Small and middle-sized job shops cut flat sheet one day and tube the next. Few have the floor or the money for two machines. They need one open fibre laser cutter that handles full standard sheets and six-metre tubes. The next sheet must be loaded while the last one is still being cut.

One operator runs the machine, and a second person loads sheets with a crane. It stands indoors among sparks, slag and metal dust, in a fenced class 4 laser area that the buyer provides. It is a middle-priced machine: buyers compare it with plain sheet cutters, so cost matters in every large piece.

The maker is a machine builder with its own fabrication and machining. At this volume, press tools and dies made for one piece do not pay. Machines leave by ordinary lorry and are put together again on site by a small crew.

| Need | Target or limit |
|---|---|
| Yearly volume | 100 |
| Sheet | 3,000 x 1,500 mm; mild steel up to 16 mm (about 570 kg) |
| Tube | round, 25 to 140 mm, 6 m long, up to 80 kg |
| Rapid speed over the sheet | at least 90 m/min |
| Positioning | within ±0.05 mm |
| Change of sheets | at most 20 s |
| Floor space, doors shut and scrap containers in | at most 9.0 x 4.8 m |
| Height | at most 2.3 m |
| Mass | at most 7,000 kg |
| Widest piece on the lorry | 2.55 m (road limit) |
| Site supplies | 400 V three-phase, 40 A; air at 6 bar; nitrogen and oxygen up to 25 bar; chilled water |
| Fume extraction | site hose, 200 mm |
| Emergency stop | within reach wherever people work |

# The design

**What the brief asks of the structure**

A 16 mm sheet weighs 3.0 x 1.5 x 0.016 x 7,850 = 565 kg, so I design each pallet for 750 kg. The tube load is 1,000 N at the chuck. Cutting itself makes no force. What loads the frame is acceleration, sheets being set down, and gas at 25 bar in the head.

**One head for two kinds of work**

1. *The head moves and the work lies still.* A moving sheet would need about twice its own length of bed, and its mass would change with every job.
2. *The tube line lies alongside the bed.* Across the end of the bed, its 6 m feed alone would break the 4.8 m width. A second gantry and head would double the drives and the optics. So the beam overhangs the bed, and its head reaches the tube axis 1,470 mm off centre.
3. *The beam is an A356 casting,* 3,055 mm long, with 13 mm walls, ribs, feet and rail seats in one piece. A welded steel beam of equal mass would have walls of about 4.5 mm, too thin for the M8 rail threads unless bars are added. For the plain box, I is about 4.2 x 10⁷ mm⁴. With feet 2,020 mm apart, 1,000 N at mid-span bends it FL³/48EI = 0.06 mm, and about as much at the tube axis. The height sensor follows that. Casting in a full mould, round a foam pattern, avoids permanent tooling.

**Changing sheets inside 9 metres**

4. *Two pallets pass above each other.* Each is 3,320 mm long. On one level, with a waiting place at each end, three lengths make 9.96 m, which is too long. A lifting table would fit, but it adds a heavy lift. Instead the tracks lie at fixed heights 140 mm apart, and the head's 332 mm stroke serves both.
5. *One chain loop drives both,* the upper run one pallet and the lower run the other. At 56 rpm, 28 teeth of 15.875 mm give 415 mm/s. One pin locks whichever pallet is in.
6. *Pallet strength.* Thirty-six loose slats stand in four combs, and three 12 x 80 mm bars carry the combs. With 2,500 N at the middle of one bar, the moment at its notch is 1,250 N x 528 mm = 660 N m. The 60 mm of height left there sees 92 MPa.

**A bed that stays true and fits the lorry**

7. *S235 hollow sections, welded.* The side beams are 150 x 300 x 10 mm on ten legs. Cast-iron beams with 30 mm walls would add about 0.9 t, where the mass limit leaves only 0.7 to 1.2 t, and need large patterns. The bed is stress-relieved first. Then the rail seats are milled, so that welding cannot pull them out of line.
8. *Tube bed, stand and console arm are screwed on.* The bed weldment is then 2,282 mm wide.

**Speed over three metres**

9. *Racks drive the long axes.* A 32 mm ball screw over 3.5 m starts to whirl near 500 rpm; with a 32 mm lead that is 16 m/min. A rack pinion moves 200 mm a turn, so 100 m/min needs 500 rpm, or 2,500 at the motor through 5:1. The gantry has a motor on each side, which keeps it square.
10. *The short vertical axis has a 16 x 10 ball screw* and a motor brake, because the head would otherwise sink without power.

**Holding six metres of tube**

11. *Two chucks and three drop-down supports.* A 25 x 2 mm tube held only at its ends would sag 5wL⁴/384EI = 93 mm. The support rollers are 2,300 mm apart. The rear chuck feeds and turns the tube. The front one turns with it and guides it on rollers.
12. *Rear spindle.* 1,000 N at the jaw tips puts 1,000 x 577/171 = 3.4 kN on the 80 mm nose bearing. The headstock is cast iron, with both bearing seats bored in one holding.

**Slag, fumes and light**

13. Chutes lead slag into two carts, which are pulled out at the operator's end. Three sliding gates let the 200 mm extraction draw only from the bay under the head.
14. The 3 kW source sits in the cabinet. In the head, the beam passes a 100 mm collimator, a 200 mm lens and a window in a drawer, which can be changed without taking the head apart.

**How the pieces are made**

- Frames: sawn hollow section and laser-cut plate, welded. Seats and threads that must align are cut afterwards.
- Covers, carts and cabinet: mostly laser-cut and folded sheet. This needs no dies, but asks for straight bends and open corners.
- Carriage and head: mainly milled or turned aluminium. The seats of the Z rails are cut in one set-up, and so are the housing's optical bores.
- Spindle and gears: turned; the gears are hobbed and nitrided.
- Bought: rails, racks, motors, reducers, chucks, source, lenses, valves, drag chains, bellows and switchgear.

**Order of assembly**

1. Weld, stress-relieve and mill the bed; set it on its feet; screw on the console arm and fit the fume gates.
2. Bolt on the stand; fit pallets, lock, motor and chain.
3. Lay the Y rails and racks; fit their bellows and the bed covers.
4. Link the tube bed; add supports, feed carriage and chucks.
5. Set saddles and drives, then the beam, carriage and head.
6. Fit hood, remaining bellows and drag chains.
7. Stand console and cabinet; finish the lines; roll in the carts.

**Check against the brief**

The model still lacks five things asked for below: the roller stand for long tubes, the pull-wire stop, a second stop button and a light barrier at the pallet stand, and the front cart's towing eye. Each keeps someone from harm, so all five hold up its release.

- Sheet area: met. Travel between limit switches is 3,112 x 2,322 mm, but a full sheet must lie toward the front of the field.
- 16 mm steel: to be tested.
- Tube: size and length met. The chucks take 20 to 155 mm, and the feed runs 6,052 mm between switches. The 80 kg are missed with long parts: the rear chuck is designed for 1,000 N, but nothing carries a long part beyond the front chuck. Fed right out, the tube loads the rear jaws with 785 N x 2.7 m / 0.27 m = 7.9 kN. A removable roller stand must carry such parts, also once they are cut off; in use it takes about 5.3 m more floor. Where its rollers stand, and how they are set to each tube and yield to a bent one without loading the jaws, has still to be worked out.
- Rapid speed: to be tested. The gearing gives 100 m/min at 2,500 motor rpm, but the motors reach their rated power at about 1,500 rpm. Their torque at 2,250 rpm, which 90 m/min needs, must be worked out first.
- Positioning: to be tested, once the errors of racks, pinions and reducers are added up against ±0.05 mm.
- Change of sheets: to be tested. The fast 4,100 mm take 9.9 s, which leaves 10 s for the slow last 300 mm and the lock.
- Loading during the cut: room met, safety missed. The waiting pallet ends 1.2 m behind the cutting field, but its loader stands near an open class 4 beam and pallets that move at 415 mm/s. The buyer must be asked to fence the stand off from the bed, and a light barrier must stop the pallets, through a safety relay of its own so that the cut goes on.
- Floor space: met, 8.16 x 4.31 m with the roller stand put away. In use it makes the length 13.5 m, and the buyer has yet to be asked for that room.
- Height: met, 2.07 m with the head fully raised.
- Mass: estimated at 5.8 t; a sum over the pieces comes nearer 6.3 t. To be weighed.
- Lorry width: met, 2.28 m.
- Site supplies: air met, as the jaws' grip is worked out at 6 bar; cooling water to be tested; electricity met. The most heavily loaded phase takes 14 A for the source, 9 A for the 400 V drives and 10 A for the 230 V drive, 33 A in all.
- Gas at 25 bar: to be tested. The window is 5.5 mm thick and sees about 12 MPa over its 22 mm opening, a quarter of fused silica's strength; at 4.1 mm it would see 21 MPa. It still needs a proof test.
- Extraction hose: met, 200 mm spigot.
- Emergency stops: missed at the pallet stand's front end, at the front chuck and along the tube bed, where tubes are loaded and the supports are set by hand. There are buttons at console, cabinet, tube carriage and pallet stand, but with the carriage back the nearest is 3 to 4 m away. A pull-wire stop must run along the tube bed's open side up to that chuck, in series with the console's button, as the safety relay's four inputs are taken. Its supports, clear of the drag chain and of tubes being loaded, its cable's way and the terminals that join it to the console's circuit have still to be worked out. The pallet stand's one button is on its rear end, up to 3.4 m from someone loading at the other, so that end needs a second, in series with the first.
- Yearly volume: no piece needs dies of its own; the price is not costed.

Trade-offs I accept:

- Slats 78 mm apart let small parts drop or tip.
- A loaded lower pallet passes 39 mm under the upper one, so tipped parts must be cleared first.
- About 0.4 m of each tube stays uncut between rear jaws and nozzle.
- Jaw pressure is set by hand for thin walls.
- A cart full to the rim weighs about 1 t, and drawing both out needs 3.2 m of free floor. Two tonnes are too much to pull by hand, so the front cart needs a towing eye for a truck, which takes its own length of floor beyond the 3.2 m. How the eye is fixed has still to be worked out, as a pull on the 3 mm end wall would bend it.

design.py (build123d, millimetres) builds the pieces and their assembly, and ends with product, the parts list, where each made piece names the folder of its shop programs. Its other words: bodies: what moves as one, the first standing still; joins: how the copies of a body hold; joints: a tree, each at 0 in the pose drawn; stops: copies that meet at the end of a range; loops: pins that close a linkage; couples: gears, screws, belts and cables; order: each copy with the way it comes from, and how far; show: about six seconds of the product at work; slings: cloth or cord fast to two bodies; yearly: how many are made in a year; spec: the ratings, loads, sizes and flows of such a product; drives: what moves each axis; tools: tool points with their payload; harnesses: wires and cables with their ends, holds and runs, cut to length; tolerances: datums, sizes and fits that matter, by piece. Part 1 of 13:

FILE: design.py
"""Open fibre laser cutter for sheet and tube, with two exchange pallets.

The machine's Y axis runs along x, its X axis along y. The bed's centre line is y = 0, the operator's end is at +x.
Each piece is drawn in the frame of its module, and is followed by its material and places.
"""
import math
from collections import namedtuple

from build123d import *


SKIN, SEAM, VENT = 2, 2, 7  # cover sheet, the gap between two covers, and the vent of a hollow that is welded shut
LONG_R = 3  # inside radius of the sheets that have many long folds
EDGE_BREAK = 0.3  # every metal blank is brushed to this radius before it is folded or welded; its edges are drawn square
RAPID = 1667  # 100 m/min

# Feet
FOOT_Z, FOOT_PLATE, FOOT_PLATE_T, FOOT_PAD, FOOT_THREAD = 125, 160, 25, 160, 36
LEG_Z = FOOT_Z + FOOT_PLATE_T
STUD_Z, STUD_ROOM = LEG_Z + 20, FOOT_THREAD + 8  # a foot screws in by 15, and out by 20 with all its thread still in the plate

# Main bed
BED_X0, BED_X1, BED_IN, BED_OUT, BED_Z0, BED_Z1, BED_END_T = 200, 4700, 920, 1070, 515, 815, 16
BED_MID, BED_Y, BED_HALF = (BED_X0 + BED_X1) / 2, (BED_IN + BED_OUT) / 2, (BED_X1 - BED_X0) / 2
LEG, LEG_WALL, LEG_PITCH = 150, 8, 1050
LEG_XS = [BED_MID + k * LEG_PITCH for k in range(-2, 3)]
BAY_XS = [x + LEG_PITCH / 2 for x in LEG_XS[:-1]]
TIE_W, TIE_Z0, TIE_Z1, CROSS_Z0, CROSS_Z1 = 100, 285, 435, 310, 510

# Bed covers
COVER_Y, SKIRT_Z, WAIST_Z, SHOULDER_Z, DECK_Z, LEAN_Y = 1112, 285, 580, 835, 867, 1090
COVER_RAIL_ZS, SKIRT_SCREW_XS, PANEL_SCREW_XS = (430, 770), (300, 1200, 2400, 2600, 4200, 4670), (300, 700, 2400, 2600, 4200, 4670)
FRONT_X, BROW_X, DECK_X, DECK_HALF, WRAP_X, MID_SEAM_X = 4780, 4755, 4480, 905, 4635, 2495
REAR_SEAM, FRONT_SEAM = (410, 545), (4395, 4490)  # slanted seams: x at the shoulder and at the waist
NEAR_CAP_X, FAR_CAP_X = -20, 168
APRON_Z, APRON_TOP, APRON_FOOT = 375, 800, 745
BALL_X, BALL_YS, BALL_CUP, FRONT_BAR_W = 4690, (-615, -205, 205, 615), 45, 80

# Pallet stand
STAND_X0, STAND_X1, STAND_OUT, STAND_Z0, STAND_Z1, STAND_END_W = -3300, 172, 1000, 525, 685, 50
STAND_Y, STAND_COVER_Y, STAND_PANEL = (BED_IN + STAND_OUT) / 2, 1020, 1730
STAND_LEG_XS = (-3200, -1585, 30)

# Pallets
FIELD_L, FIELD_W, PALLET_H, PALLET_SIDE, PALLET_END, PALLET_HALF = 3120, 1560, 80, 40, 100, 870
PALLET_X, PALLET_STROKE = 2860, 4400
TRACK_IN, TRACK_T, UPPER_TRACK_Z, LOWER_TRACK_Z, PALLET_LIFT = 830, 20, 705, 565, 10
SLAT_PITCH, SLAT_T, SLAT_Z0, SLAT_Z1, TOOTH_PITCH, TOOTH_H = 78, 3, 20, 85, 30, 15
COMB_YS, COMB_T, COMB_H, PALLET_BAR_T = (-740, -260, 260, 740), 8, 45, 12
WHEEL_D, WHEEL_XS = 80, (-1400, 0, 1400)
BUFFER, BUFFER_STUD, BUFFER_Y, BUFFER_RISE = 50, 8, 865, 35
CHAIN_PITCH, CHAIN_ROLLER, CHAIN_H, CHAIN_W, TOOTH_W, SPROCKET_TEETH = 15.875, 10.16, 14.7, 19.6, 9, 28  # ISO 606 10B-1
CHAIN_Y, CHAIN_Z, DRIVE_X, IDLER_X = 894, 645, 4634, -80
SPROCKET_R = CHAIN_PITCH / 2 / math.sin(math.pi / SPROCKET_TEETH)
LOCK_X, LOCK_Y, LOCK_PIN, LOCK_PLAY, TONGUE_W, TONGUE_T = 4620, -780, 20, 0.06, 50, 15

# Fume duct and services
FUME_X0, FUME_X1, FUME_Y0, FUME_Y1, FUME_Z0, FUME_LIP, SPIGOT_X, SPIGOT_Z, SPIGOT_D = 1070, 4520, 765, 910, 74, 20, 1200, 183, 200
SERVICE_Z0, SERVICE_Z1, SERVICE_RISE = 395, 585, 30
CROSSING_X, CROSSING_Z, CROSSING_L, CROSSING_H = 495, 245, 110, 40  # where the lines pass to the tube bed

# Catalogue sizes of guides, reducers and motors
Guide = namedtuple("Guide", "size width height waist pitch screw hole head sink top gap block_w block_l along across deep")
GUIDE_30 = Guide(30, 28, 26, 20.5, 80, 8, 9, 14, 12, 45, 6, 60, 98, 40, 40, 10)
GUIDE_20 = Guide(20, 20, 17.5, 14.6, 60, 5, 6, 9.5, 8.5, 30, 4.6, 44, 78, 36, 32, 7)
LIGHT_GUIDE = GUIDE_30._replace(pitch=2 * GUIDE_30.pitch)  # on the lightly loaded rails of X and the tube feed every second screw is drawn
Reducer = namedtuple("Reducer", "name ratio square circle screw spigot spigot_h flange shaft shaft_l key length plate grams")
RACK_REDUCER = Reducer("Rack reducer", 5, 115, 130, 8, 110, 12, 10, 32, 65, 10, 128, 130, (5900, 890, 570))
SPINDLE_REDUCER = Reducer("Spindle reducer", 20, 90, 100, 6, 80, 10, 8, 22, 48, 6, 127, 90, (3340, 480, 310))
Servo = namedtuple("Servo", "name watts volts torque peak square circle screw spigot spigot_h flange shaft shaft_l length encoder grams")
SERVO_1300 = Servo("Servo 1300", 1300, 400, 8.3, 23.3, 130, 145, 8, 110, 6, 12, 22, 55, 156, 90, (6050, 470))
SERVO_850 = Servo("Servo 850", 850, 400, 5.4, 14.2, 130, 145, 8, 110, 6, 12, 22, 55, 137, 90, (5070, 430))
RING_SERVO = SERVO_850._replace(name="Ring servo", volts=230)  # its rotor has 13.9 kg cm2; the front chuck has 47 through 20 to 1
SERVO_750 = Servo("Servo 750", 750, 230, 2.39, 7.2, 80, 90, 6, 70, 3, 8, 19, 35, 112, 76, (2160, 240))
SERVO_400 = Servo("Brake servo 400", 400, 230, 1.27, 3.8, 60, 70, 5, 50, 3, 7.5, 14, 30, 136, 56, (1415, 145))
PINION_TURN, RACK_H, RACK_W, RACK_DROP, RACK_PITCH = 200, 22, 24, 55, 250  # module 2 helical, 30 teeth; the rack's seat lies RACK_DROP under the reducer
PINION_R = PINION_TURN / 2 / math.pi
RUN_OUT, LINK_H, FLANGE_T = 40, 44, 3  # rail for a buffer's stroke, drag chain link, flange of a bellows
SHOULDER_W, SHOULDER_H, LIFT_THREAD, LIFT_HOLE = 8, 4, 20, 50  # datum edge of a rail or rack; holes for eye bolts and lifting bars

# Y axis; x from the beam's middle
GANTRY_X, Y_RAIL_Y, Y_RAIL_Z, Y_RAIL, Y_RACK, Y_RACK_Y = 3890, 1035, 835, (600, 4380), (795, 4045), 972
Y_BLOCK_XS, Y_PINION_X = (-370, 50), -230
SADDLE_X0, SADDLE_X1, SADDLE_IN, SADDLE_OUT, SADDLE_Z0, SADDLE_Z1 = -460, 375, 850, 1110, Y_RAIL_Z + RACK_DROP, 910
WIPER_XS, WIPER_T, BRACKET_T = (-435, 100), 15, 6
Y_BELLOWS_XS, Y_BELLOWS_Y, Y_BELLOWS_W, Y_BELLOWS_H, Y_FOLD = (340, BALL_X - FRONT_BAR_W / 2), 1000, 170, 70, 22
Y_BUFFER_Y, Y_BUFFER_W, Y_BUFFER_H, Y_BUFFER_L = 953, 28, 44, 70  # under the bellows
Y_TROUGH, Y_CHAIN_Y, Y_TROUGH_Z, Y_LOOP_X, TROUGH_T, DUCT_X, DUCT = (1930, 4250), 1250, 620, 3750, 3, 2170, 100

# Beam and X axis
BEAM_Y0, BEAM_Y1, BEAM_HALF, BEAM_Z0, BEAM_Z1, BEAM_WALL, END_CAP_T = -1925, 1130, 100, 975, 1155, 13, 10
X_RAIL, X_RACK, X_TOP_RAIL_X, X_TOP_RAIL_Z, X_FRONT_RAIL_Z, X_RACK_X = (-1730, 950), (-1640, 860), 70, 1180, 1030, -73
X_BELLOWS_X0, X_BELLOWS_X1, X_BELLOWS_Z0, X_BELLOWS_Z1, X_FOLD = -125, 170, 965, 1250, 28
X_TROUGH_X, X_TROUGH_Z, TROUGH_W, TROUGH_H, TROUGH_ARM_YS = -409, 1157, 134, 88, (-1895, -750, 330, 790)

# Carriage and Z axis; y from the nozzle
HEAD_Y, CARRIAGE_HALF, X_BLOCK_YS = -210, 113, (-55, 55)
TOP_PLATE_Z, FRONT_PLATE_X, PLATE_T = X_TOP_RAIL_Z + GUIDE_30.top, BEAM_HALF + GUIDE_30.top, 25
HOOD_X0, HOOD_X1, HOOD_Z0, HOOD_Z1, NOSE_X, HOOD_HALF = -512, 290, 997, 1600, 400, CARRIAGE_HALF + SKIN
Z_RAIL_X, Z_RAIL_Y, Z_RAIL, Z_BLOCK_ZS = 202, 56, (990, 1590), (1340, 1490)
Z_SCREW_X, Z_THREAD, Z_NUT_Z, Z_LEAD, Z_MOTOR_Z, Z_BUFFER_T = 201, (1020, 1425), 1350, 10, 1515, 8
SLIDE_X, SLIDE_T, SLIDE_HALF = Z_RAIL_X + GUIDE_20.top, 12, 78
Z_COVER_X0, Z_COVER_X1, Z_COVER_Z0, Z_COVER_Z1, Z_COVER_TOP_T = 120, 332, 1540, 1770, 3
HEAD_X, NOZZLE_Z, HEAD_Z0, HEAD_Z1 = 282, 925, 115, 403  # the head's housing is measured from the nozzle's tip

# Tube bed; y from the tube's axis
TUBE_Y, TUBE_Z, TUBE_D, TUBE_ENDS = -1470, 665, 120, (2001, 4634)
TBED_X0, TBED_X1, TBED_IN, TBED_OUT, TBED_Z0, TBED_Z1 = -3370, 4220, 195, 345, 210, 460
TBED_FOOT_PITCH, TBED_CAP_X, TBED_PANEL, TBED_COVER_Z0, TBED_COVER_Z1 = 2400, -3150, 2520, 180, 497
TBED_FOOT_XS = [-3100 + k * TBED_FOOT_PITCH for k in range(4)]
TBED_FACE = -TBED_OUT - SKIN
U_RAIL_Y, U_RAIL_Z, U_RAIL, U_RACK, U_RACK_Y = 270, 485, (-2960, 3840), (-2820, 3430), 205
U_BELLOWS_X0, U_BELLOWS_X1, U_BELLOWS_Y, U_BELLOWS_W, U_BELLOWS_H, U_FOLD = -3300, TBED_X1, 254, 172, 83, 30
U_TROUGH_W, U_TROUGH_Z0, U_TROUGH_Z1 = 96, 190, 270
CHAIN_ROLLER_XS, CHAIN_ROLLER_Z = (1060, 2525), 494
SUPPORT_XS, SUPPORT_Z, SUPPORT_ARM, SUPPORT_CRANK, SUPPORT_EYE, SUPPORT_STROKE, SUPPORT_SEAT, RUNG_Z = (-990, 1310, 3610), 470, 260, 80, -260, 50, -110, 340

# Rear chuck; x from the carriage's front plate
FEEDER_X, FEEDER_L, FEEDER_HALF, FEEDER_Z0, FEEDER_Z1, FEEDER_R, FEEDER_END_T = 1680, 585, 335, 500, 815, 55, 3
FEED_PLATE_Z0, FEED_PLATE_Z1, U_BLOCK_XS, U_PINION_X = U_RAIL_Z + GUIDE_30.top, 555, (-520, -70), -430
HEADSTOCK_X0, HEADSTOCK_X1, ADAPTER_T, SPINDLE_D, SPINDLE_NOSE = -270, -30, 15, 80, 22
HEADSTOCK_R, BARREL_R, HEADSTOCK_FOOT, HEADSTOCK_FOOT_L, HEADSTOCK_FOOT_T, CHUCK_SPIGOT, SPIGOT_H = 86, 70, 122, 48, 25, 130, 4
Bearing = namedtuple("Bearing", "number bore d width x")
NOSE_BEARING, TAIL_BEARING = Bearing(6016, SPINDLE_D, 125, 22, -52), Bearing(6014, 70, 110, 20, -222)
SEAT_GRIP = 0.01  # of the bearings' seats: k5 on the spindle, K7 in the headstock (ISO 286)
REAR_JAW_RANGE, FRONT_JAW_RANGE, REAR_GRIP, FRONT_GRIP = (-20, 17.5), (-50, 17.5), 1800, 480  # tubes of 20 to 155; newtons on each jaw at 6 bar, turned down for thin walls

# Front chuck; x from its face
RING_X, RING_R, RING_FOOT, RING_Z0, DISC_R = 4410, 290, 320, 355, 215
PEDESTAL_X0, PEDESTAL_X1, RING_BEARING_W, GEAR_W = -170, -145, 40, 20
GEAR_X0 = PEDESTAL_X1 + RING_BEARING_W
GEAR_MODULE, GEAR_TEETH, GEAR_PINION_TEETH, GEAR_THINNING, GEAR_ROOT_R = 3, 120, 30, 0.05, 0.9
GEAR_CENTRES = GEAR_MODULE * (GEAR_TEETH + GEAR_PINION_TEETH) / 2

# Scrap carts
CART_L, CART_W, CART_Z0, CART_Z1, CART_XS, CART_SIDE_T, CART_WHEEL = 1540, 1410, 65, 235, (3750, 2200), 12, 65
TRAY_L, TRAY_W, TRAY_Z0, TRAY_Z1, TRAY_X, TRAY_Y = 660, 400, 55, 145, 4330, -1450

# Console and cabinet
POST_X, POST_Y, POST_Z, ARM_Z0, ARM_Z1 = 4440, 1600, 895, 295, 375
CONSOLE_Z, CONSOLE_HALF, MONITOR_L, MONITOR_TILT, SWIVEL = 1025, 160, 520, 14, 60
CABINET_X, CABINET_Y, CABINET_HALF_L, CABINET_HALF_W, CABINET_Z0, CABINET_Z1 = 1863, 1935, 413, 405, 100, 1710
CABINET_HOOD_Z, CABINET_TRIM_Z, DOOR_DEPTH, DOOR_SWING, HINGE_ZS, SHELF_Z = 1238, 1097, 78, 190, (300, 950), 400

UP, DOWN, FRONT, REAR, FAR, NEAR = (0, 0, 1), (0, 0, -1), (1, 0, 0), (-1, 0, 0), (0, 1, 0), (0, -1, 0)
SIDES = (1, -1)  # far, near
CUT = Mode.SUBTRACT

# Frames of the modules
HOME = Location()
GANTRY = Pos(GANTRY_X, 0, 0)
CARRIAGE = Pos(GANTRY_X, HEAD_Y, 0)
HEAD = CARRIAGE * Pos(HEAD_X, 0, NOZZLE_Z)
TUBE_BED = Pos(0, TUBE_Y, 0)
FEEDER = Pos(FEEDER_X, TUBE_Y, 0)
SPINDLE = Pos(FEEDER_X, TUBE_Y, TUBE_Z)
RING = Pos(RING_X, TUBE_Y, TUBE_Z)
CONSOLE = Pos(POST_X, POST_Y, 0)
CABINET = Pos(CABINET_X, CABINET_Y, 0)
HALF_TURN = Rot(0, 0, 180)

STEEL, SHEET, C45, ALUMINIUM, STAINLESS = "mild steel S235", "steel DC01", "steel C45", "aluminium 6061-T6", "stainless steel 304"
LIGHT_SHEET, ALLOY_STEEL, BRASS = "aluminium 5052-H32", "alloy steel 42CrMo4", "brass C360"
WHITE, SILVER, GREY, BLACK, ANODISED = "#f1f1ee paint", "#b4b6bc paint", "#4c4c4e paint", "#1b1b1d paint", "anodised aluminium"


# ---------------------------------------------------------------- Features

def outline(points):
    """A sketch through the corners (u, v) or (u, v, radius)."""
    with BuildSketch(mode=Mode.PRIVATE) as sketch:
        if all(len(p) == 2 for p in points):
            Polygon(*points, align=None)
        else:
            turns = []
            for before, (u, v, *radius), after in zip(points[-1:] + points[:-1], points, points[1:] + points[:1]):
                corner = Vector(u, v)
                if radius:
                    a, b = (Vector(*before[:2]) - corner).normalized(), (Vector(*after[:2]) - corner).normalized()
                    half, r = math.acos(a.dot(b)) / 2, radius[0]
                    turns.append([corner + a * (r / math.tan(half)), corner + (a + b).normalized() * (r / math.sin(half) - r), corner + b * (r / math.tan(half))])
                else:
                    turns.append([corner])
            with BuildLine():
                for turn, following in zip(turns, turns[1:] + turns[:1]):
                    if len(turn) == 3:
                        ThreePointArc(*turn)
                    Line(turn[-1], following[0])
            make_face()
    return sketch.sketch


def rectangle(u0, u1, v0, v1, *radius):
    return [(u0, v0, *radius), (u1, v0, *radius), (u1, v1, *radius), (u0, v1, *radius)]


def symmetric(half):
    """The corners of one half, followed by their mirror image about u = 0."""
    return half + [(-u, *rest) for u, *rest in reversed(half)]


def prism(axis, start, end, section, mode=Mode.ADD):
    """Extrudes a section along an axis; (u, v) are (y, z) along X, (x, z) along Y and (x, y) along Z."""
    plane, way = {"X": (Plane.YZ.offset(start), FRONT), "Y": (Plane.XZ.offset(-start), FAR), "Z": (Plane.XY.offset(start), UP)}[axis]
    extrude(plane * (outline(section) if isinstance(section, list) else section), amount=end - start, dir=way, mode=mode)


def block(x0, x1, y0, y1, z0, z1, mode=Mode.ADD):
    with Locations(((x0 + x1) / 2, (y0 + y1) / 2, (z0 + z1) / 2)):
        Box(abs(x1 - x0), abs(y1 - y0), abs(z1 - z0), mode=mode)


def rounds(axis, start, end, d, centres=((0, 0),), mode=Mode.ADD):
    """Cylinders along an axis, at the centres (u, v)."""
    mid = (start + end) / 2
    with Locations(*[{"X": Location((mid, u, v), (0, 90, 0)), "Y": Location((u, mid, v), (90, 0, 0)), "Z": Pos(u, v, mid)}[axis] for u, v in centres]):
        Cylinder(d / 2, abs(end - start), mode=mode)


def bores(axis, start, end, d, centres=((0, 0),)):
    rounds(axis, start, end, d, centres, CUT)


def slots(axis, start, end, length, width, centres=((0, 0),), turn=0, mode=CUT):
    """Slots with round ends, along u unless turned, cut along an axis."""
    with BuildSketch(mode=Mode.PRIVATE) as sketch:
        with Locations(*centres):
            SlotOverall(length, width, turn)
    prism(axis, start, end, sketch.sketch, mode)


def tie_slots(axis, start, end, centres, along_u=True):
    """Pairs of slots that take a cable tie round a bundle."""
    for u, v in centres:
        for s in SIDES:
            prism(axis, start, end, rectangle(u - 5, u + 5, v + 7 * s - 2, v + 7 * s + 2) if along_u else rectangle(u + 7 * s - 2, u + 7 * s + 2, v - 5, v + 5), CUT)


def turned(axis, profile, mode=Mode.ADD):
    """Revolves a profile of (diameter, place along the axis) about X or Z."""
    section = outline([(d / 2, at, *radius) if axis == "Z" else (at, d / 2, *radius) for d, at, *radius in profile])
    revolve(Plane.XZ * section, Axis.Z if axis == "Z" else Axis.X, mode=mode)


def box_tube(axis, start, end, u0, u1, v0, v1, wall):
    """A hollow section to EN 10210, with corners of 1.5 walls."""
    prism(axis, start, end, rectangle(u0, u1, v0, v1, 1.5 * wall))
    prism(axis, start, end, rectangle(u0 + wall, u1 - wall, v0 + wall, v1 - wall, 0.5 * wall), CUT)


def folded(axis, start, end, line, t=SKIN):
    """A folded sheet. The line follows the face that is outside at the first bend; a corner may give its inside radius."""
    points = [Vector(*p[:2]) for p in line]
    ways = [(b - a).normalized() for a, b in zip(points, points[1:])]
    hand = math.copysign(1, ways[0].cross(ways[1]).Z)
    normals = [Vector(-w.Y, w.X) * hand for w in ways]
    face, back = [line[0]], [tuple(points[0] + normals[0] * t)[:2]]
    for k in range(1, len(line) - 1):
        r = line[k][2] if len(line[k]) > 2 else t if t < 6 else 1.5 * t
        outside = ways[k - 1].cross(ways[k]).Z * hand > 0
        behind = points[k] + (normals[k - 1] + normals[k]) * (t / (1 + normals[k - 1].dot(normals[k])))
        face.append((*line[k][:2], r + t * outside))
        back.append((behind.X, behind.Y, r + t * (not outside)))
    prism(axis, start, end, face + [line[-1], tuple(points[-1] + normals[-1] * t)[:2]] + back[::-1])


def trim(origin, along, across, corners):
    """Cuts a corner off a leaning face of a sheet, square to that face; the corners are measured along and across it."""
    plane = Plane(origin, x_dir=along, z_dir=Vector(along).cross(Vector(across)))
    extrude(plane * outline(corners), amount=400, both=True, mode=CUT)


def lid(axis, face, edge, u0, u1, v0, v1, t=SKIN):
    """A sheet across the axis with all four edges folded, from its face to the edge."""
    u, v = [a for a in "XYZ" if a != axis]
    for along, (start, end), across, (a, b) in ((u, (u0, u1), v, (v0, v1)), (v, (v0, v1), u, (u0, u1))):
        line = [(a, edge), (a, face), (b, face), (b, edge)]
        folded(along, start + 2 * t, end - 2 * t, line if across < axis else [p[::-1] for p in line], t)


def lip(root, edge, face, tip, half):
    """Folds the middle of a level sheet's edge, from its face to the tip, between two relief notches that reach to the root."""
    block(root, edge, -half - SKIN, half + SKIN, face, tip, CUT)
    folded("Y", -half, half, [(root, face), (edge, face), (edge, tip)])


def hexagon(start, end, flats, mode=Mode.ADD):
    prism("Z", start, end, circle_of(flats / math.cos(math.pi / 6), 6), mode)


def make_ring(bore, d, length):
    with BuildPart() as ring:
        turned("Z", rectangle(bore, d, 0, length))
    return ring.part


def make_o_ring(bore, cord):
    with BuildPart() as ring:
        Torus((bore + cord) / 2, cord / 2)
    return ring.part


def mirrored(part):
    with BuildPart() as other_hand:
        mirror(part, about=Plane.XZ)
    return other_hand.part


def circle_of(d, count, start=0):
    return [(d / 2 * math.cos(math.radians(start + 360 * k / count)), d / 2 * math.sin(math.radians(start + 360 * k / count))) for k in range(count)]


def row(start, end, pitch):
    """As many places at this pitch as fit, centred between start and end."""
    count = round((end - start) / pitch)
    return [(start + end - (count - 1) * pitch) / 2 + k * pitch for k in range(count)]


def aim(at, z, x=None):
    """A place with its z axis, and perhaps its x axis, along the given ways."""
    return Location(Plane(tuple(at), x_dir=x or (UP if abs(z[0]) > 0.5 else FRONT), z_dir=tuple(z)))


def spot(frame, at=(0, 0, 0)):
    return [round(v, 4) for v in (frame * Pos(*at)).position]


def heading(frame, way=UP):
    return [round(v, 6) + 0 for v in (frame * Pos(*way)).position - frame.position]


# ---------------------------------------------------------------- Parts list

PIECES, PLACES, BODIES = {}, {}, {"bed": []}
JOINS, JOINTS, COUPLES, DRIVES, LOOPS, SLINGS = [], [], [], [], [], []


def place(name, body, *places):
    """Adds copies of a piece to a body, and gives their names."""
    before = len(PLACES.setdefault(name, []))
    PLACES[name] += places
    copies = [f"{name}-{before + k + 1}" for k in range(len(places))]
    BODIES.setdefault(body, []).extend(copies)
    return copies


def made(name, material, finish, body="bed", *places, **more):
    PIECES[name] = {"folder": name.lower().replace(" ", "_"), "material": material, "finish": finish, **more}
    return place(name, body, *places)


def bought(name, sold_as, material, finish, grams, body="bed", *places, **more):
    PIECES[name] = {"bought": sold_as, "material": material, "finish": finish, "grams": round(grams), **more}
    return place(name, body, *places)


def standard(name, size, body, *places):
    PIECES[name] = {"bought": size, "finish": "blackened steel" if size.startswith((CAP, GRUB)) else "black rubber" if size.startswith("ORING") else "zinc steel"}
    return place(name, body, *places)


def pair(name, material, finish, body="bed", frame=HOME):
    """A piece and its mirror image."""
    return [copy for hand in ("Far", "Near") for copy in made(f"{hand} {name}", material, finish, body, frame)]


def every(*names):
    """All copies of the pieces named; a copy's name, or a list of them, stands for itself."""
    copies = []
    for name in names:
        copies += name if isinstance(name, list) else [f"{name}-{k + 1}" for k in range(len(PLACES[name]))] if name in PLACES else [name]
    return copies


def where(copy):
    name, _, number = copy.rpartition("-")
    return PLACES[name][int(number) - 1]


def placed(name, piece):
    return [at * piece for at in PLACES[name]]


def join(how, these, those):
    """Joins two sets of copies in turn: the larger set is shared out evenly over the smaller."""
    a, b = every(these), every(those)
    count = max(len(a), len(b))
    JOINS.extend([a[k * len(a) // count], b[k * len(b) // count], how] for k in range(count))


def joint(name, kind, on, moves, at, axis, **more):
    JOINTS.append({"name": name, "type": kind, "on": on, "moves": moves, "at": list(at), "axis": list(axis), **more})


def put(way, travel, *names):
    """One step of the order for each piece named, with all its copies."""
    return [{"put": every(name), "from": list(way), "travel": travel} for name in names]


def unit(way, travel, *names):
    """One step of the order for each bought unit, whose parts go in together."""
    return [{"put": list(parts), "from": list(way), "travel": travel} for parts in zip(*map(every, names))]


def group(name, way, travel, *steps, beyond=()):
    """Steps that are done aside, and the step that brings the whole in; beyond lists further moves outward."""
    route = {"path": [[travel * v for v in way], *map(list, beyond)]} if beyond else {"from": list(way), "travel": travel}
    return [{"group": name, "steps": list(steps)}, {"put": ["@" + name], **route}]


# ---------------------------------------------------------------- Screws
# The screws of everything that travels or turns, and the sprocket's set screw, go in with medium threadlocker

PITCH = {4: 0.7, 5: 0.8, 6: 1, 8: 1.25, 10: 1.5, 12: 1.75, 16: 2, 20: 2.5, 36: 4}
CLEARANCE = {4: 4.5, 5: 5.5, 6: 6.6, 8: 9, 10: 11, 12: 13.5, 16: 17.5}
CAP, BUTTON, GRUB, BOLT = "ISO4762", "ISO7380", "ISO4026", "ISO4017"
SCREW_NAMES = {CAP: "Cap screw", BUTTON: "Button screw", GRUB: "Set screw", BOLT: "Hexagon bolt"}
HEADS = {CAP: {4: (7, 4, 3), 5: (8.5, 5, 4), 6: (10, 6, 5), 8: (13, 8, 6), 10: (16, 10, 8), 12: (18, 12, 10)},
         BUTTON: {4: (7.6, 2.2, 2.5), 5: (9.5, 2.75, 3), 6: (10.5, 3.3, 4), 8: (14, 4.4, 5)},
         GRUB: {6: (6, 0, 3), 8: (8, 0, 4)}, BOLT: {16: (24, 10, 0)}}  # across, high, key


def make_screw(kind, m, length):
    across, high, key = HEADS[kind][m]
    with BuildPart() as screw:
        rounds("Z", -length, 0, m)
        chamfer(screw.edges().sort_by(Axis.Z)[0], 0.6)
        if kind == CAP:
            turned("Z", [(0, 0), (across, 0), (across, 0.9 * high), (across - 0.2 * high, high), (0, high)])
        elif kind == BUTTON:
            revolve(Plane.XZ * outline([(0, 0), (across / 2, 0), (across / 2, 0.25 * high), (0.3 * across, high, high), (0, high)]), Axis.Z)
        elif kind == BOLT:
            hexagon(0, high, across)
        if key:
            hexagon(0.45 * high if high else -m / 3, high, key, CUT)
    return screw.part


def make_nut(m, flats, high):
    with BuildPart() as nut:
        hexagon(0, high, flats)
        turned("Z", [(m, 0), (0.98 * flats, 0), (1.2 * flats, 0.08 * flats), (1.2 * flats, high - 0.08 * flats), (0.98 * flats, high), (m, high)], Mode.INTERSECT)
    return nut.part


def make_shoulder_screw(d, length, m, thread_l):
    with BuildPart() as screw:  # ISO 7379
        turned("Z", [(0, -length - thread_l), (m, -length - thread_l), (m, -length), (d, -length), (d, 0), (1.5 * d, 0), (1.5 * d, 0.7 * d), (0, 0.7 * d)])
        hexagon(0.3 * d, 0.7 * d, d / 2, CUT)
    return screw.part


Dowels = namedtuple("Dowels", "d length places")  # each place is a dowel's outer end, with z pointing out


def make_dowel(d, length):
    with BuildPart() as dowel:
        rounds("Z", 0, length, d)
        chamfer(dowel.edges().filter_by(GeomType.CIRCLE), 0.6)
    return dowel.part


def drive_in(dowels, body, frame, *pieces):
    """Places dowels that locate two pieces; gives the step that drives them in."""
    size = f"{dowels.d}x{dowels.length}"
    copies = standard(f"Dowel {size}", f"ISO2338 {size}", body, *[frame * at * Pos(0, 0, -dowels.length) for at in dowels.places])
    for piece in pieces:
        join("press", copies, piece)
    return put(heading(where(copies[0])), dowels.length + 5, copies)


def thread(d, start, end, male=False, pitch=None):
    return {"male": male, "d": d, "pitch": pitch or PITCH[d], "from": list(start), "to": list(end)}


class Screws:
    """A pattern of like screws. Each place is the middle of the face under a head; the pattern cuts its own holes."""

    def __init__(self, kind, m, length, way=UP, points=(), places=()):
        self.kind, self.m, self.length = kind, m, length
        self.places = [aim(p, way) for p in points] + list(places)

    def at(self, *frames):
        return Screws(self.kind, self.m, self.length, places=[frame * p for frame in frames for p in self.places])

    def both_hands(self):
        """With its mirror image about y = 0."""
        other = [aim(*[(x, -y, z) for x, y, z in (spot(p), heading(p))]) for p in self.places]
        return Screws(self.kind, self.m, self.length, places=self.places + other)

    def drill(self, d, top, bottom):
        with Locations(*[p * Pos(0, 0, (top + bottom) / 2) for p in self.places]):
            Cylinder(d / 2, top - bottom, mode=CUT)

    def clear(self, sunk=0):
        self.drill(CLEARANCE[self.m], 0, -self.length)
        if sunk:
            self.drill(math.ceil(HEADS[self.kind][self.m][0]) + 1, sunk, 0)

    def tap(self, through=0):
        self.drill(self.m, 0, -(through or self.length + 3 * PITCH[self.m]))

    def threads(self, grip, depth=None):
        """The tapped holes of a bought unit, which begin grip under the heads."""
        end = grip + depth if depth else self.length + PITCH[self.m]
        return [thread(self.m, spot(p, (0, 0, -grip)), spot(p, (0, 0, -end))) for p in self.places]

    def fit(self, body, *frames, sideways=False):
        """Places the screws on a body, and gives the steps of the order that drive them in; under an overhang they come from the side."""
        size = f"M{self.m}x{self.length}"
        copies = standard(f"{SCREW_NAMES[self.kind]} {size}", f"{self.kind} {size}", body, *self.at(*frames or [HOME]).places)
        if sideways:
            return [{"put": [copy], "path": [heading(where(copy), (0, 0, self.length + 20)), heading(frames[0], (spot(p)[0], 0, 0))]} for copy, p in zip(copies, self.places)]
        return [step for copy in copies for step in put(heading(where(copy)), self.length + 1, copy)]


PRESS_NUT_HOLE, PRESS_NUT_SHANK, PRESS_NUT_H = 5.4, 1.4, 2


def make_press_nut():
    with BuildPart() as nut:
        knurl = PRESS_NUT_HOLE + 0.02
        turned("Z", [(4, -PRESS_NUT_SHANK), (knurl, -PRESS_NUT_SHANK), (knurl, 0), (7.9, 0), (7.9, PRESS_NUT_H), (4, PRESS_NUT_H)])
    return nut.part


bought("Press nut", "self-clinching nut M4, knurled, for sheet from 1.4", "steel", "zinc steel", 1, threads=[thread(4, (0, 0, -PRESS_NUT_SHANK), (0, 0, PRESS_NUT_H))])


def press_nuts(screws, body, frame, sheets):
    """Nuts in the second of the two sheets that the screws pass through; gives the steps that press them in."""
    nuts = place("Press nut", body, *[frame * at * aim((0, 0, -2 * SKIN), DOWN) for at in screws.places])
    join("press", nuts, sheets)
    return [step for nut in nuts for step in put(heading(where(nut)), 10, nut)]


# ---------------------------------------------------------------- Guides and racks

def rail_section(g, play=0):
    w, n, h = g.width / 2 + play, g.waist / 2 + play, g.height
    return symmetric([(w, -play), (w, 0.45 * h), (n, 0.58 * h), (n, 0.68 * h), (w, 0.8 * h), (w, 0.95 * h + play), (w - 0.05 * h, h + play)])


def rail_screws(g, span):
    return Screws(CAP, g.screw, g.size, UP, [(x, 0, g.height - g.sink) for x in row(0, span[1] - span[0], g.pitch)])


def make_rail(g, span):
    with BuildPart() as rail:  # over 4000 it comes in two matched lengths
        prism("X", 0, span[1] - span[0], rail_section(g))
        rail_screws(g, span).drill(g.hole, 0, -g.height)
        rail_screws(g, span).drill(g.head, g.sink, 0)
    return rail.part


def block_screws(g, grip, length):
    return Screws(CAP, g.screw, length, UP, [(a * g.along / 2, b * g.across / 2, g.top + grip) for a in SIDES for b in SIDES])


OIL_INLET, GREASE_INLET = 42, 33  # from the middle of a block of size 30 or 20 to the sealed top port of its end cap


def make_guide_block(g):
    with BuildPart() as runner:
        block(-0.36 * g.block_l, 0.36 * g.block_l, -g.block_w / 2, g.block_w / 2, g.gap, g.top)
        block(-g.block_l / 2, g.block_l / 2, 1 - g.block_w / 2, g.block_w / 2 - 1, g.gap, g.top - 2)  # end caps with wipers
        prism("X", -g.block_l, g.block_l, rail_section(g, 0.05), CUT)
        block_screws(g, 0, g.deep).drill(g.screw, 0, -g.deep)
        inlet, adapter = {30: (OIL_INLET, 11), 20: (GREASE_INLET, 9)}[g.size]
        rounds("Z", g.top - 2, g.top, adapter, [(inlet, 0)])  # with O-ring
        bores("Z", g.height, g.top, 4, [(inlet, 0)])
    return runner.part


def block_places(span, rails, blocks, turns=(HALF_TURN, HOME)):
    """Two blocks on each rail, as a rule with their oil ports turned outward."""
    return [rail * Pos(at - span[0], 0, 0) * turn for rail in rails for at, turn in zip(blocks, turns)]


def oil_inlets(blocks):
    return [blocks[0] - OIL_INLET, blocks[1] + OIL_INLET]


def guideway(axis, g, span, on, rails, moves, *blocks):
    """Two rails with two blocks each; rails are the frames of their starts, blocks the places along them."""
    sold_as = f"linear guideway size {g.size}, {span[1] - span[0]} long, with two square blocks with top oil ports"
    bought(f"{axis} rail", sold_as, "bearing steel", "ground steel", (span[1] - span[0]) * {30: 4.47, 20: 2.21}[g.size], on, *rails)
    bought(f"{axis} block", sold_as, "bearing steel", "ground steel", {30: 880, 20: 300}[g.size], moves,
           *block_places(span, rails, *blocks), threads=block_screws(g, 0, g.deep).threads(0, g.deep))


def lay_rails(axis, g, span, on):
    """The steps that lay each rail, screw it down, and slide its blocks on from the end."""
    steps = []
    for k, rail in enumerate(every(f"{axis} rail")):
        steps += put(heading(where(rail)), 60, rail) + rail_screws(g, span).fit(on, where(rail))
        for runner in every(f"{axis} block")[2 * k:2 * k + 2]:
            steps += put(heading(where(rail), FRONT), span[1] - span[0] - spot(where(rail).inverse() * where(runner))[0] + g.block_l / 2 + 5, runner)
    return steps


def travel(span, blocks):
    """How far a slide runs before it meets its buffers."""
    margin = GUIDE_30.block_l / 2 + RUN_OUT
    return [span[0] - min(blocks) + margin, span[1] - max(blocks) - margin]


def rack_screws(span):
    half = (span[1] - span[0]) / 2  # a long rack is butted from stock lengths, with a screw every 125; drawn as one, with every second screw
    return Screws(CAP, 6, 30, UP, [(x, RACK_H - 8, RACK_W - 7) for x in row(-half, half, RACK_PITCH)])


def make_rack(span):
    """Drawn up to its pitch line, which lies on y = 0; the teeth face -y."""
    with BuildPart() as rack:
        block((span[0] - span[1]) / 2, (span[1] - span[0]) / 2, 0, RACK_H, 0, RACK_W)
        rack_screws(span).clear(sunk=7)
    return rack.part


PINION_SHRINK = 0.03  # every pinion is keyed and shrunk on its reducer's shaft; a rack pinion then holds 25 kN and 400 N m


def make_rack_pinion():
    with BuildPart() as pinion:  # drawn up to its pitch circle, without teeth
        turned("Z", [(0, 14), (52, 14), (52, 29), (2 * PINION_R - 0.2, 29), (2 * PINION_R - 0.2, RACK_DROP - 1), (0, RACK_DROP - 1)])
        keyed_bore(RACK_REDUCER, 0, RACK_DROP)
    return pinion.part


# ---------------------------------------------------------------- Servo drives

KEYWAY = {10: 3.3, 6: 2.8}  # depth in the hub for each width of key


def keyed_bore(r, start, end):
    bores("Z", start, end, r.shaft - PINION_SHRINK)  # keyway to DIN 6885
    block(-r.key / 2, r.key / 2, 0, r.shaft / 2 + KEYWAY[r.key], start, end, CUT)


def flange_screws(size):
    """The four screws through the flange of a motor or reducer, whose shaft points to +z."""
    length = {5: 20, 6: 20, 8: 20 if size.flange < 12 else 25}[size.screw]
    return Screws(CAP, size.screw, length, DOWN, [(x, y, -size.flange) for x, y in circle_of(size.circle, 4, 45)])


def servo_sockets(s):
    """The mouths of the sockets for power and encoder."""
    return [aim((0, 0.65 * s.square, z), FAR) for z in (-0.35 * s.length, 0.45 * s.encoder - s.length)]


def make_servo_case(s):
    half, body = s.square / 2, s.length - 0.3 * s.encoder
    with BuildPart() as case:
        block(-half, half, -half, half, -body, 0)
        chamfer(case.edges().filter_by(Axis.Z), 0.06 * s.square)
        rounds("Z", -s.length, -body, s.encoder)
        rounds("Z", 0, s.spigot_h, s.spigot)
        flange_screws(s).clear()
        flange_screws(s).drill(2.2 * s.screw, s.length, 0)
        with Locations(*servo_sockets(s)):
            Box(0.3 * s.square, 0.2 * s.encoder, 0.3 * s.square, align=(Align.CENTER, Align.CENTER, Align.MAX))
        bores("Z", -0.7 * s.length, s.spigot_h, s.shaft + 0.1)
    return case.part


def make_servo_shaft(s):
    with BuildPart() as shaft:
        rounds("Z", -0.65 * s.length, s.shaft_l, s.shaft)
        chamfer(shaft.edges().sort_by(Axis.Z)[-1], 0.8)
    return shaft.part


def hub_screw(s):
    return Screws(CAP, 5, 12, FRONT, [(5, s.shaft / 2 + 5, s.spigot_h + 11)])


def clamp_slit(screws, z0, z1, fitted=False):
    """Slits a hub on its +y side, for screws that draw it shut; a bought hub comes with them fitted."""
    block(-0.75, 0.75, 0, 50, z0, z1, CUT)
    screws.tap(through=40)
    screws.drill(CLEARANCE[screws.m], 0, -spot(screws.places[0])[0])
    screws.drill(HEADS[CAP][screws.m][0] + 0.5, 40, 0)
    if fitted:
        add([at * make_screw(screws.kind, screws.m, screws.length) for at in screws.places])


def make_reducer_case(r, s):
    with BuildPart() as case:
        prism("Z", -r.flange, 0, rectangle(-r.square / 2, r.square / 2, -r.square / 2, r.square / 2, 8))
        rounds("Z", -r.length, 0, r.circle - 2 * r.screw)
        prism("Z", -r.length, 25 - r.length, rectangle(-r.plate / 2, r.plate / 2, -r.plate / 2, r.plate / 2, 8))
        rounds("Z", 0, r.spigot_h, r.spigot)
        flange_screws(r).clear()
        flange_screws(s).at(Pos(0, 0, -r.length)).tap()
        bores("Z", -r.length, s.spigot_h + 1 - r.length, s.spigot)
        bores("Z", -r.length, s.shaft_l + 13.3 - r.length, s.shaft + 26.1)
        hub_screw(s).at(Pos(0, 0, -r.length)).drill(10, r.plate, 0)
        bores("Z", -r.length, r.spigot_h, r.shaft + 0.1)
    return case.part


def make_reducer_output(r, s):
    back = s.shaft_l + 5.2 - r.length
    with BuildPart() as shaft:
        turned("Z", [(0, back), (s.shaft + 26, back), (s.shaft + 26, back + 8), (r.shaft, back + 8), (r.shaft, r.shaft_l), (0, r.shaft_l)])
        chamfer(shaft.edges().sort_by(Axis.Z)[-1], 1)
        block(-r.key / 2, r.key / 2, 0, r.shaft / 2 + {10: 3, 6: 2.5}[r.key], r.spigot_h + 6, r.shaft_l - 5)
    return shaft.part


def make_reducer_input(r, s):
    with BuildPart() as hub:  # clamp hub
        rounds("Z", s.spigot_h + 2 - r.length, s.shaft_l + 5 - r.length, s.shaft + 26)
        bores("Z", -r.length, s.shaft_l + 1 - r.length, s.shaft)
        clamp_slit(hub_screw(s).at(Pos(0, 0, -r.length)), -r.length, 0, fitted=True)
    return hub.part


def servo(s, on, rotor, frame):
    """A servo motor with its rotor on a hinge; gives its case and shaft."""
    sold_as = f"servo motor, flange {s.square}, {s.watts} W {s.volts} V, {s.torque} N m, absolute encoder" + ", holding brake" * (s is SERVO_400)
    joint(rotor, "hinge", on, rotor, spot(frame), heading(frame))
    return (bought(f"{s.name} case", sold_as, "aluminium and steel", "black paint", s.grams[0], on, frame)
            + bought(f"{s.name} shaft", sold_as, C45, "steel", s.grams[1], rotor, frame))


Geared = namedtuple("Geared", "motor output steps")


def geared_servo(name, r, s, on, turns, frame, clocked):
    """A servo motor on a planetary reducer, whose output shaft belongs to the body and joint named turns; the motor is clocked to suit its cables."""
    sold_as, rotor, back = f"planetary reducer, square {r.square}, {r.ratio} to 1, with clamp hub and its screw", f"{name} motor", frame * Pos(0, 0, -r.length)
    case = bought(f"{r.name} case", sold_as, "aluminium and steel", "grey steel", r.grams[0], on, frame,
                  threads=flange_screws(s).at(Pos(0, 0, -r.length)).threads(s.flange))
    output = bought(f"{r.name} output", sold_as, C45, "steel", r.grams[1], turns, frame)
    hub = bought(f"{r.name} input", sold_as, C45, "steel", r.grams[2], rotor, frame)
    motor = servo(s, on, rotor, back * Rot(0, 0, clocked))
    join("clamp", hub, motor[1])
    COUPLES.append({"follows": rotor, "drive": turns, "ratio": r.ratio, "between": hub + output, "unit": True})
    way = heading(frame, DOWN)
    return Geared(motor, output, put(way, r.shaft_l + 25, case + output + hub) + flange_screws(r).fit(on, frame, sideways=True)
                  + put(way, s.shaft_l + 5, motor) + flange_screws(s).fit(on, back))


MESH_T, MESH_HOLES = 12, [(a * 82, b * 45) for a in SIDES for b in SIDES]
REDUCER_WINDOW, MESH_SLOTS = rectangle(-61, 61, -61, 61, 10), [rectangle(x - 4.5, x + 4.5, y - 6.5, y + 6.5, 4) for x, y in MESH_HOLES]


def mesh_screws(carrier):
    """From above, through the slots of a carrier so thick, so that the backlash is set with the pinion in the rack."""
    return Screws(CAP, 8, carrier + 10, DOWN, [(x, y, -carrier) for x, y in MESH_HOLES])


def make_mesh_plate():
    """Carries a rack reducer (planetary square 115)."""
    with BuildPart() as plate:
        prism("Z", 0, MESH_T, rectangle(-100, 100, -63, 63, 8))
        bores("Z", 0, MESH_T, RACK_REDUCER.spigot)
        flange_screws(RACK_REDUCER).tap()
        mesh_screws(0).tap()
    return plate.part


def reducer_seat(frame):
    """The window and the slots of a plate that a rack drive hangs under."""
    for opening in (REDUCER_WINDOW, *MESH_SLOTS):
        extrude(Plane(frame) * outline(opening), amount=30, both=True, mode=CUT)


made("Mesh plate", STEEL, "blackened steel")


def rack_drive(name, axis, s, span, on, rack_at, moves, slide, along, frame, clocked, carrier):
    """Rack, pinion, reducer and motor of one side of an axis."""
    sold_as, turns = f"helical rack and pinion set, module 2, 30 teeth, {span[1] - span[0]} long, hardened and ground, pinion bored for a shrink fit", f"{name} pinion"
    rack = bought(f"{axis} rack", sold_as, C45, "ground steel", 4.1 * (span[1] - span[0]), on, rack_at)
    pinion = bought(f"{axis} pinion", sold_as, "case-hardening steel 16MnCr5", "ground steel", 620, turns, frame)
    plate = place("Mesh plate", moves, frame)
    joint(turns, "hinge", moves, turns, spot(frame), heading(frame))
    hand = -Vector(heading(frame)).cross(Vector(heading(rack_at, FAR))).dot(Vector(along))
    COUPLES.append({"follows": turns, "drive": slide, "ratio": round(hand) * 360 / PINION_TURN, "between": pinion + rack, "unit": True})
    drive = geared_servo(name, RACK_REDUCER, s, moves, turns, frame, clocked)
    join("press", pinion, drive.output)
    return drive._replace(steps=put(DOWN, 30, plate) + drive.steps + mesh_screws(carrier).fit(moves, frame) + put(DOWN, 60, pinion))


def rack_rating(s, motors=1):
    per_newton_metre = motors * RACK_REDUCER.ratio * 0.95 * 1000 / PINION_R
    return {"rated": round(s.torque * per_newton_metre), "peak": round(s.peak * per_newton_metre)}


# ---------------------------------------------------------------- Ports, round air cylinders and travel sensors

G18, G14, G38, G34, OIL_PORT, PORT_DEPTH = 9.73, 13.16, 16.66, 26.44, 6, 8  # pipe threads to ISO 228, and M6
PIPE_PITCH, G14_DEPTH, GALLERY, OIL_WAY = {G18: 0.907, G14: 1.337, G34: 1.814}, 16, 5.5, 4.5  # a port G1/4 takes a stud of 12 (ISO 1179)
ROUND_STROKE, NOSE_THREAD, NOSE_L, ROD_THREAD, ROD_NUT, ROD_TIP = 100, 22, 22, 10, 33, 50  # ISO 6432, bore 25, from the nose's shoulder
CYLINDER_PITCH = {NOSE_THREAD: 1.5, ROD_THREAD: 1.25}
ROUND_PORTS = [aim((0, 15, z), FAR) for z in (-155.5, -8.5)]


def ports(d, places, depth=PORT_DEPTH):
    """Holes for hose fittings; each place has its z axis pointing out."""
    with Locations(*places):
        Cylinder(d / 2, depth, align=(Align.CENTER, Align.CENTER, Align.MAX), mode=CUT)


def make_port_plug():
    with BuildPart() as plug:
        turned("Z", [(0, -5), (G18, -5), (G18, 0), (13, 0), (13, 2.5), (0, 2.5)])
        hexagon(-1.5, 2.5, 5, CUT)
    return plug.part


bought("Port plug", "screw plug G1/8 with moulded seal", "brass, nickel plated", "nickel", 5, threads=[thread(G18, (0, 0, 0), (0, 0, -5), True, PIPE_PITCH[G18])])


def make_round_cylinder_case():
    end = -64 - ROUND_STROKE
    with BuildPart() as case:
        turned("Z", [(0, end), (30, end), (30, end + 17), (26.5, end + 17), (26.5, -17), (30, -17), (30, 0), (NOSE_THREAD, 0), (NOSE_THREAD, NOSE_L),
                     (ROD_THREAD + 0.1, NOSE_L), (ROD_THREAD + 0.1, -17), (25, -17), (25, end + 17), (0, end + 17)])
        ports(G18, ROUND_PORTS, 6)
    return case.part


def make_round_cylinder_rod():
    piston = -17 - ROUND_STROKE
    with BuildPart() as rod:
        turned("Z", [(0, piston - 30), (24.9, piston - 30), (24.9, piston), (ROD_THREAD, piston), (ROD_THREAD, ROD_TIP), (0, ROD_TIP)])
        hexagon(ROD_NUT - 5, ROD_NUT, 16)  # lock nut
    return rod.part


ROUND_CYLINDER = f"air cylinder ISO 6432, 25 x {ROUND_STROKE}, nose mounted, with rod nut, G1/8"
bought("Round cylinder case", ROUND_CYLINDER, "stainless steel 304 and aluminium", "aluminium", 200, threads=[thread(NOSE_THREAD, (0, 0, 0), (0, 0, NOSE_L), True, CYLINDER_PITCH[NOSE_THREAD])])
bought("Round cylinder rod", ROUND_CYLINDER, "stainless steel", "chrome", 140, threads=[thread(ROD_THREAD, (0, 0, ROD_NUT), (0, 0, ROD_TIP), True, CYLINDER_PITCH[ROD_THREAD])])


def round_cylinder(body, frame, out=False):
    """A cylinder on the bed that slides a body; gives its two parts, and the place of the face that its rod nut bears on."""
    drawn = ROUND_STROKE * out
    parts = place("Round cylinder case", "bed", frame) + place("Round cylinder rod", body, frame * Pos(0, 0, drawn))
    joint(body, "slide", "bed", body, spot(frame), heading(frame), range=[-drawn, ROUND_STROKE - drawn])
    DRIVES.append({"joint": body, "by": parts, "rated": 245, "peak": 295, "speed": 200})
    return parts, frame * Pos(0, 0, drawn + ROD_NUT)


SENSOR_SCREW, OVERTRAVEL = Screws(CAP, 4, 25, UP, [(0, -20, 18)]), 35
SENSOR_SOCKET, LEAD_HOLE, LEAD_HOLE_AT = aim((-9, -14, 10), REAR), 14, Pos(-66, -14, 0)


def make_travel_sensor():
    with BuildPart() as sensor:  # its face, on y = 0, senses the side of a guide block
        prism("Z", 0, 18, rectangle(-9, 9, -28, 0, 1.5))
        SENSOR_SCREW.clear()
    return sensor.part


def lead_holes(sensors, depth):
    ports(LEAD_HOLE, [sensor * LEAD_HOLE_AT for sensor in sensors], depth)


def sensor_places(span, rail, overtravel=OVERTRAVEL):
    """Beside a rail: a limit sensor before each buffer. The encoders are absolute, so there is none for the home."""
    return [rail * Pos(x, -GUIDE_30.block_w / 2 - 2.5, 0) for x in (RUN_OUT + overtravel, span[1] - span[0] - RUN_OUT - overtravel)]


bought("Travel sensor", "inductive block sensor 18 x 18 x 28, range 5, PNP, 24 V, plug M8", "plastic and electronics", "orange plastic", 60)


def travel_sensors(body, places):
    return put(UP, 30, place("Travel sensor", body, *places)) + SENSOR_SCREW.fit(body, *places)


LIMIT_THREAD, LIMIT_PITCH, LIMIT_NOSE, LIMIT_TAIL, LIMIT_GAP = 12, 1, 60, 30, 2  # the barrel sensors of X and Z, from their lock nuts
LIMIT_SOCKET = aim((0, 0, -LIMIT_TAIL), DOWN)


def make_limit_sensor():
    with BuildPart() as sensor:
        turned("Z", [(0, -LIMIT_TAIL), (8, -LIMIT_TAIL), (8, 8 - LIMIT_TAIL), (LIMIT_THREAD, 8 - LIMIT_TAIL), (LIMIT_THREAD, LIMIT_NOSE), (0, LIMIT_NOSE)])
        hexagon(0, 4, 17)
    return sensor.part


# ---------------------------------------------------------------- Bellows, drag chains, feet and buttons

Bellows = namedtuple("Bellows", "length stretch fold width height screw_y screw_z short_leg boss", defaults=[0, 0])
CLOTH, PLEAT_OPENING = 1, 0.9  # at the end of the travel a pleat is pulled to this share of its cloth; shut, it is 2.5 long

def bellows_screws(b, moving=False):
    """The screws through the fixed or the moving flange; their heads lie in the end pleat."""
    x, way = (b.length - FLANGE_T, REAR) if moving else (FLANGE_T, FRONT)
    return Screws(BUTTON, 5, 16 if moving and b.boss else 12, way, [(x, s * b.screw_y, b.screw_z) for s in SIDES])


def make_bellows(b):
    """Pleated from its fixed flange on x = 0, open below."""
    def section(inset, wall):
        w, h = b.width / 2 - inset, b.height - inset
        hems = [b.height - 80 if b.short_leg == s else 4 for s in SIDES]
        return [(w, hems[0]), (w, h), (-w, h), (-w, hems[1]), (wall - w, hems[1]), (wall - w, h - wall), (w - wall, h - wall), (w - wall, hems[0])]

    depth, cuff = b.fold - CLOTH, 2 * FLANGE_T
    creases = 2 * math.ceil((b.length + b.stretch) / (2 * depth * PLEAT_OPENING))  # enough for the whole travel
    crest, valley = outline(section(0, CLOTH)), outline(section(depth, CLOTH))
    pleats = [(cuff + k * (b.length - 2 * cuff) / creases, valley if k % 2 else crest) for k in range(creases + 1)]
    with BuildPart() as bellows:
        loft([Plane.YZ.offset(x) * crease for x, crease in [(FLANGE_T, crest), *pleats, (b.length - FLANGE_T, crest)]], ruled=True, clean=False)
        for moving, x in enumerate((0, b.length - FLANGE_T)):
            prism("X", x, x + FLANGE_T, section(0, b.fold))
            if moving and b.boss:
                rounds("X", b.length, b.length + b.boss, 14, [(s * b.screw_y, b.screw_z) for s in SIDES])
            bellows_screws(b, moving).clear()
    return bellows.part


def bellows(name, b, on, moves, *frames):
    """Places way bellows between a body and its slide; gives the steps that lay them on and screw their fixed ends down."""
    copies = bought(name, f"pleated way bellows {b.width} x {b.height} for {name.split(' ', 2)[2]}, flame-resistant", "rubber coated fabric", "#232325 plastic",
                    (b.length + b.stretch) * (b.width + 2 * b.height) / 1500, moves, *frames, flexible=True)
    SLINGS.extend([copy, on, moves] for copy in copies)  # it folds between the two; listed with the slide
    return put(UP, b.height + 20, name) + bellows_screws(b).fit(on, *frames)


def hitch(name, b, moves):
    """The steps that screw the moving ends of bellows to their slide."""
    steps = bellows_screws(b, moving=True).fit(moves, *PLACES[name])
    return [{"put": step["put"], "path": [[300 * v for v in step["from"]], [0, 0, 70]]} for step in steps]


DragChain = namedtuple("DragChain", "radius fixed_run moving_run width pitch flange", defaults=[16])
CHAIN_TIE, TIE_MOUNT_H, TIE_MOUNT_STUD = 18, 25, 4  # the lines are tied CHAIN_TIE beyond each end of a chain
PIN_SHANK = (12, -6, 0)  # of the links' pivot pins
CHAIN_END_T, CHAIN_EAR = 4, 12  # of the bracket at the moving end
CHAIN_LANES = (-19, 19)  # in the Y and X chains: for the motors' cables, and for the lines to the head


def chain_links(c, shift=0):
    """The pivots along a drag chain, z pointing into its loop. The bend lies about the origin, the runs go to +x, the fixed one below."""
    bend, places = math.pi * c.radius, []
    for k in range(1, int((c.fixed_run + bend + c.moving_run) / c.pitch - shift - 0.3) + 1):
        s = (k + shift) * c.pitch - c.fixed_run
        turn = min(max(s, 0), bend)
        places.append(Rot(0, math.degrees(turn / c.radius), 0) * Pos(turn - s, 0, -c.radius))
    return places


def chain_screws(c):
    return Screws(BUTTON, 4, 8, UP, [(c.fixed_run - 20, s * (c.width / 2 - 13), 4 - c.radius - LINK_H / 2) for s in SIDES])


def chain_hitch(c):
    """The screws that hold the moving end's bracket to its slide: through its flange or, without one, through its two ears."""
    back = c.radius + LINK_H / 2
    if c.flange:
        return Screws(BUTTON, 4, 8, REAR, [(c.moving_run - CHAIN_END_T, s * (c.width / 2 - 13), back + c.flange / 2) for s in SIDES])
    return Screws(BUTTON, 4, 8, DOWN, [(c.moving_run - CHAIN_EAR / 2, s * (c.width + CHAIN_EAR) / 2, back - CHAIN_END_T) for s in SIDES])


def chain_foot(c, frame):
    """The place on the trough's floor where the lines are tied before the fixed end."""
    return spot(frame, (c.fixed_run + CHAIN_TIE, 0, -c.radius - LINK_H / 2))


def make_tie_mount(lanes=(0,)):
    with BuildPart() as mount:
        for y in lanes:
            prism("Z", 0, TIE_MOUNT_H, rectangle(-8, 8, y - 7, y + 7, 2))
            block(-5, 5, y - 7, y + 7, TIE_MOUNT_H - 8, TIE_MOUNT_H - 3, CUT)
        block(-8, 8, min(lanes) - 5, max(lanes) + 5, 0, 8)
        rounds("Z", -6, 0, TIE_MOUNT_STUD)
    return mount.part


for name, grams in (("Tie mount", 6), ("Double tie mount", 15)):
    bought(name, f"{name.lower()} for cables, {TIE_MOUNT_H} high, with stud M{TIE_MOUNT_STUD}", "pa6", "black plastic", grams, threads=[thread(TIE_MOUNT_STUD, (0, 0, 0), (0, 0, -6), male=True)])


def chain_pins(c, d, start, end, mode=Mode.ADD):
    """Rounds at the pivots, measured outward from both side faces."""
    for s in SIDES:
        rounds("Y", s * (c.width / 2 + start), s * (c.width / 2 + end), d, [spot(link)[::2] for link in chain_links(c)], mode)
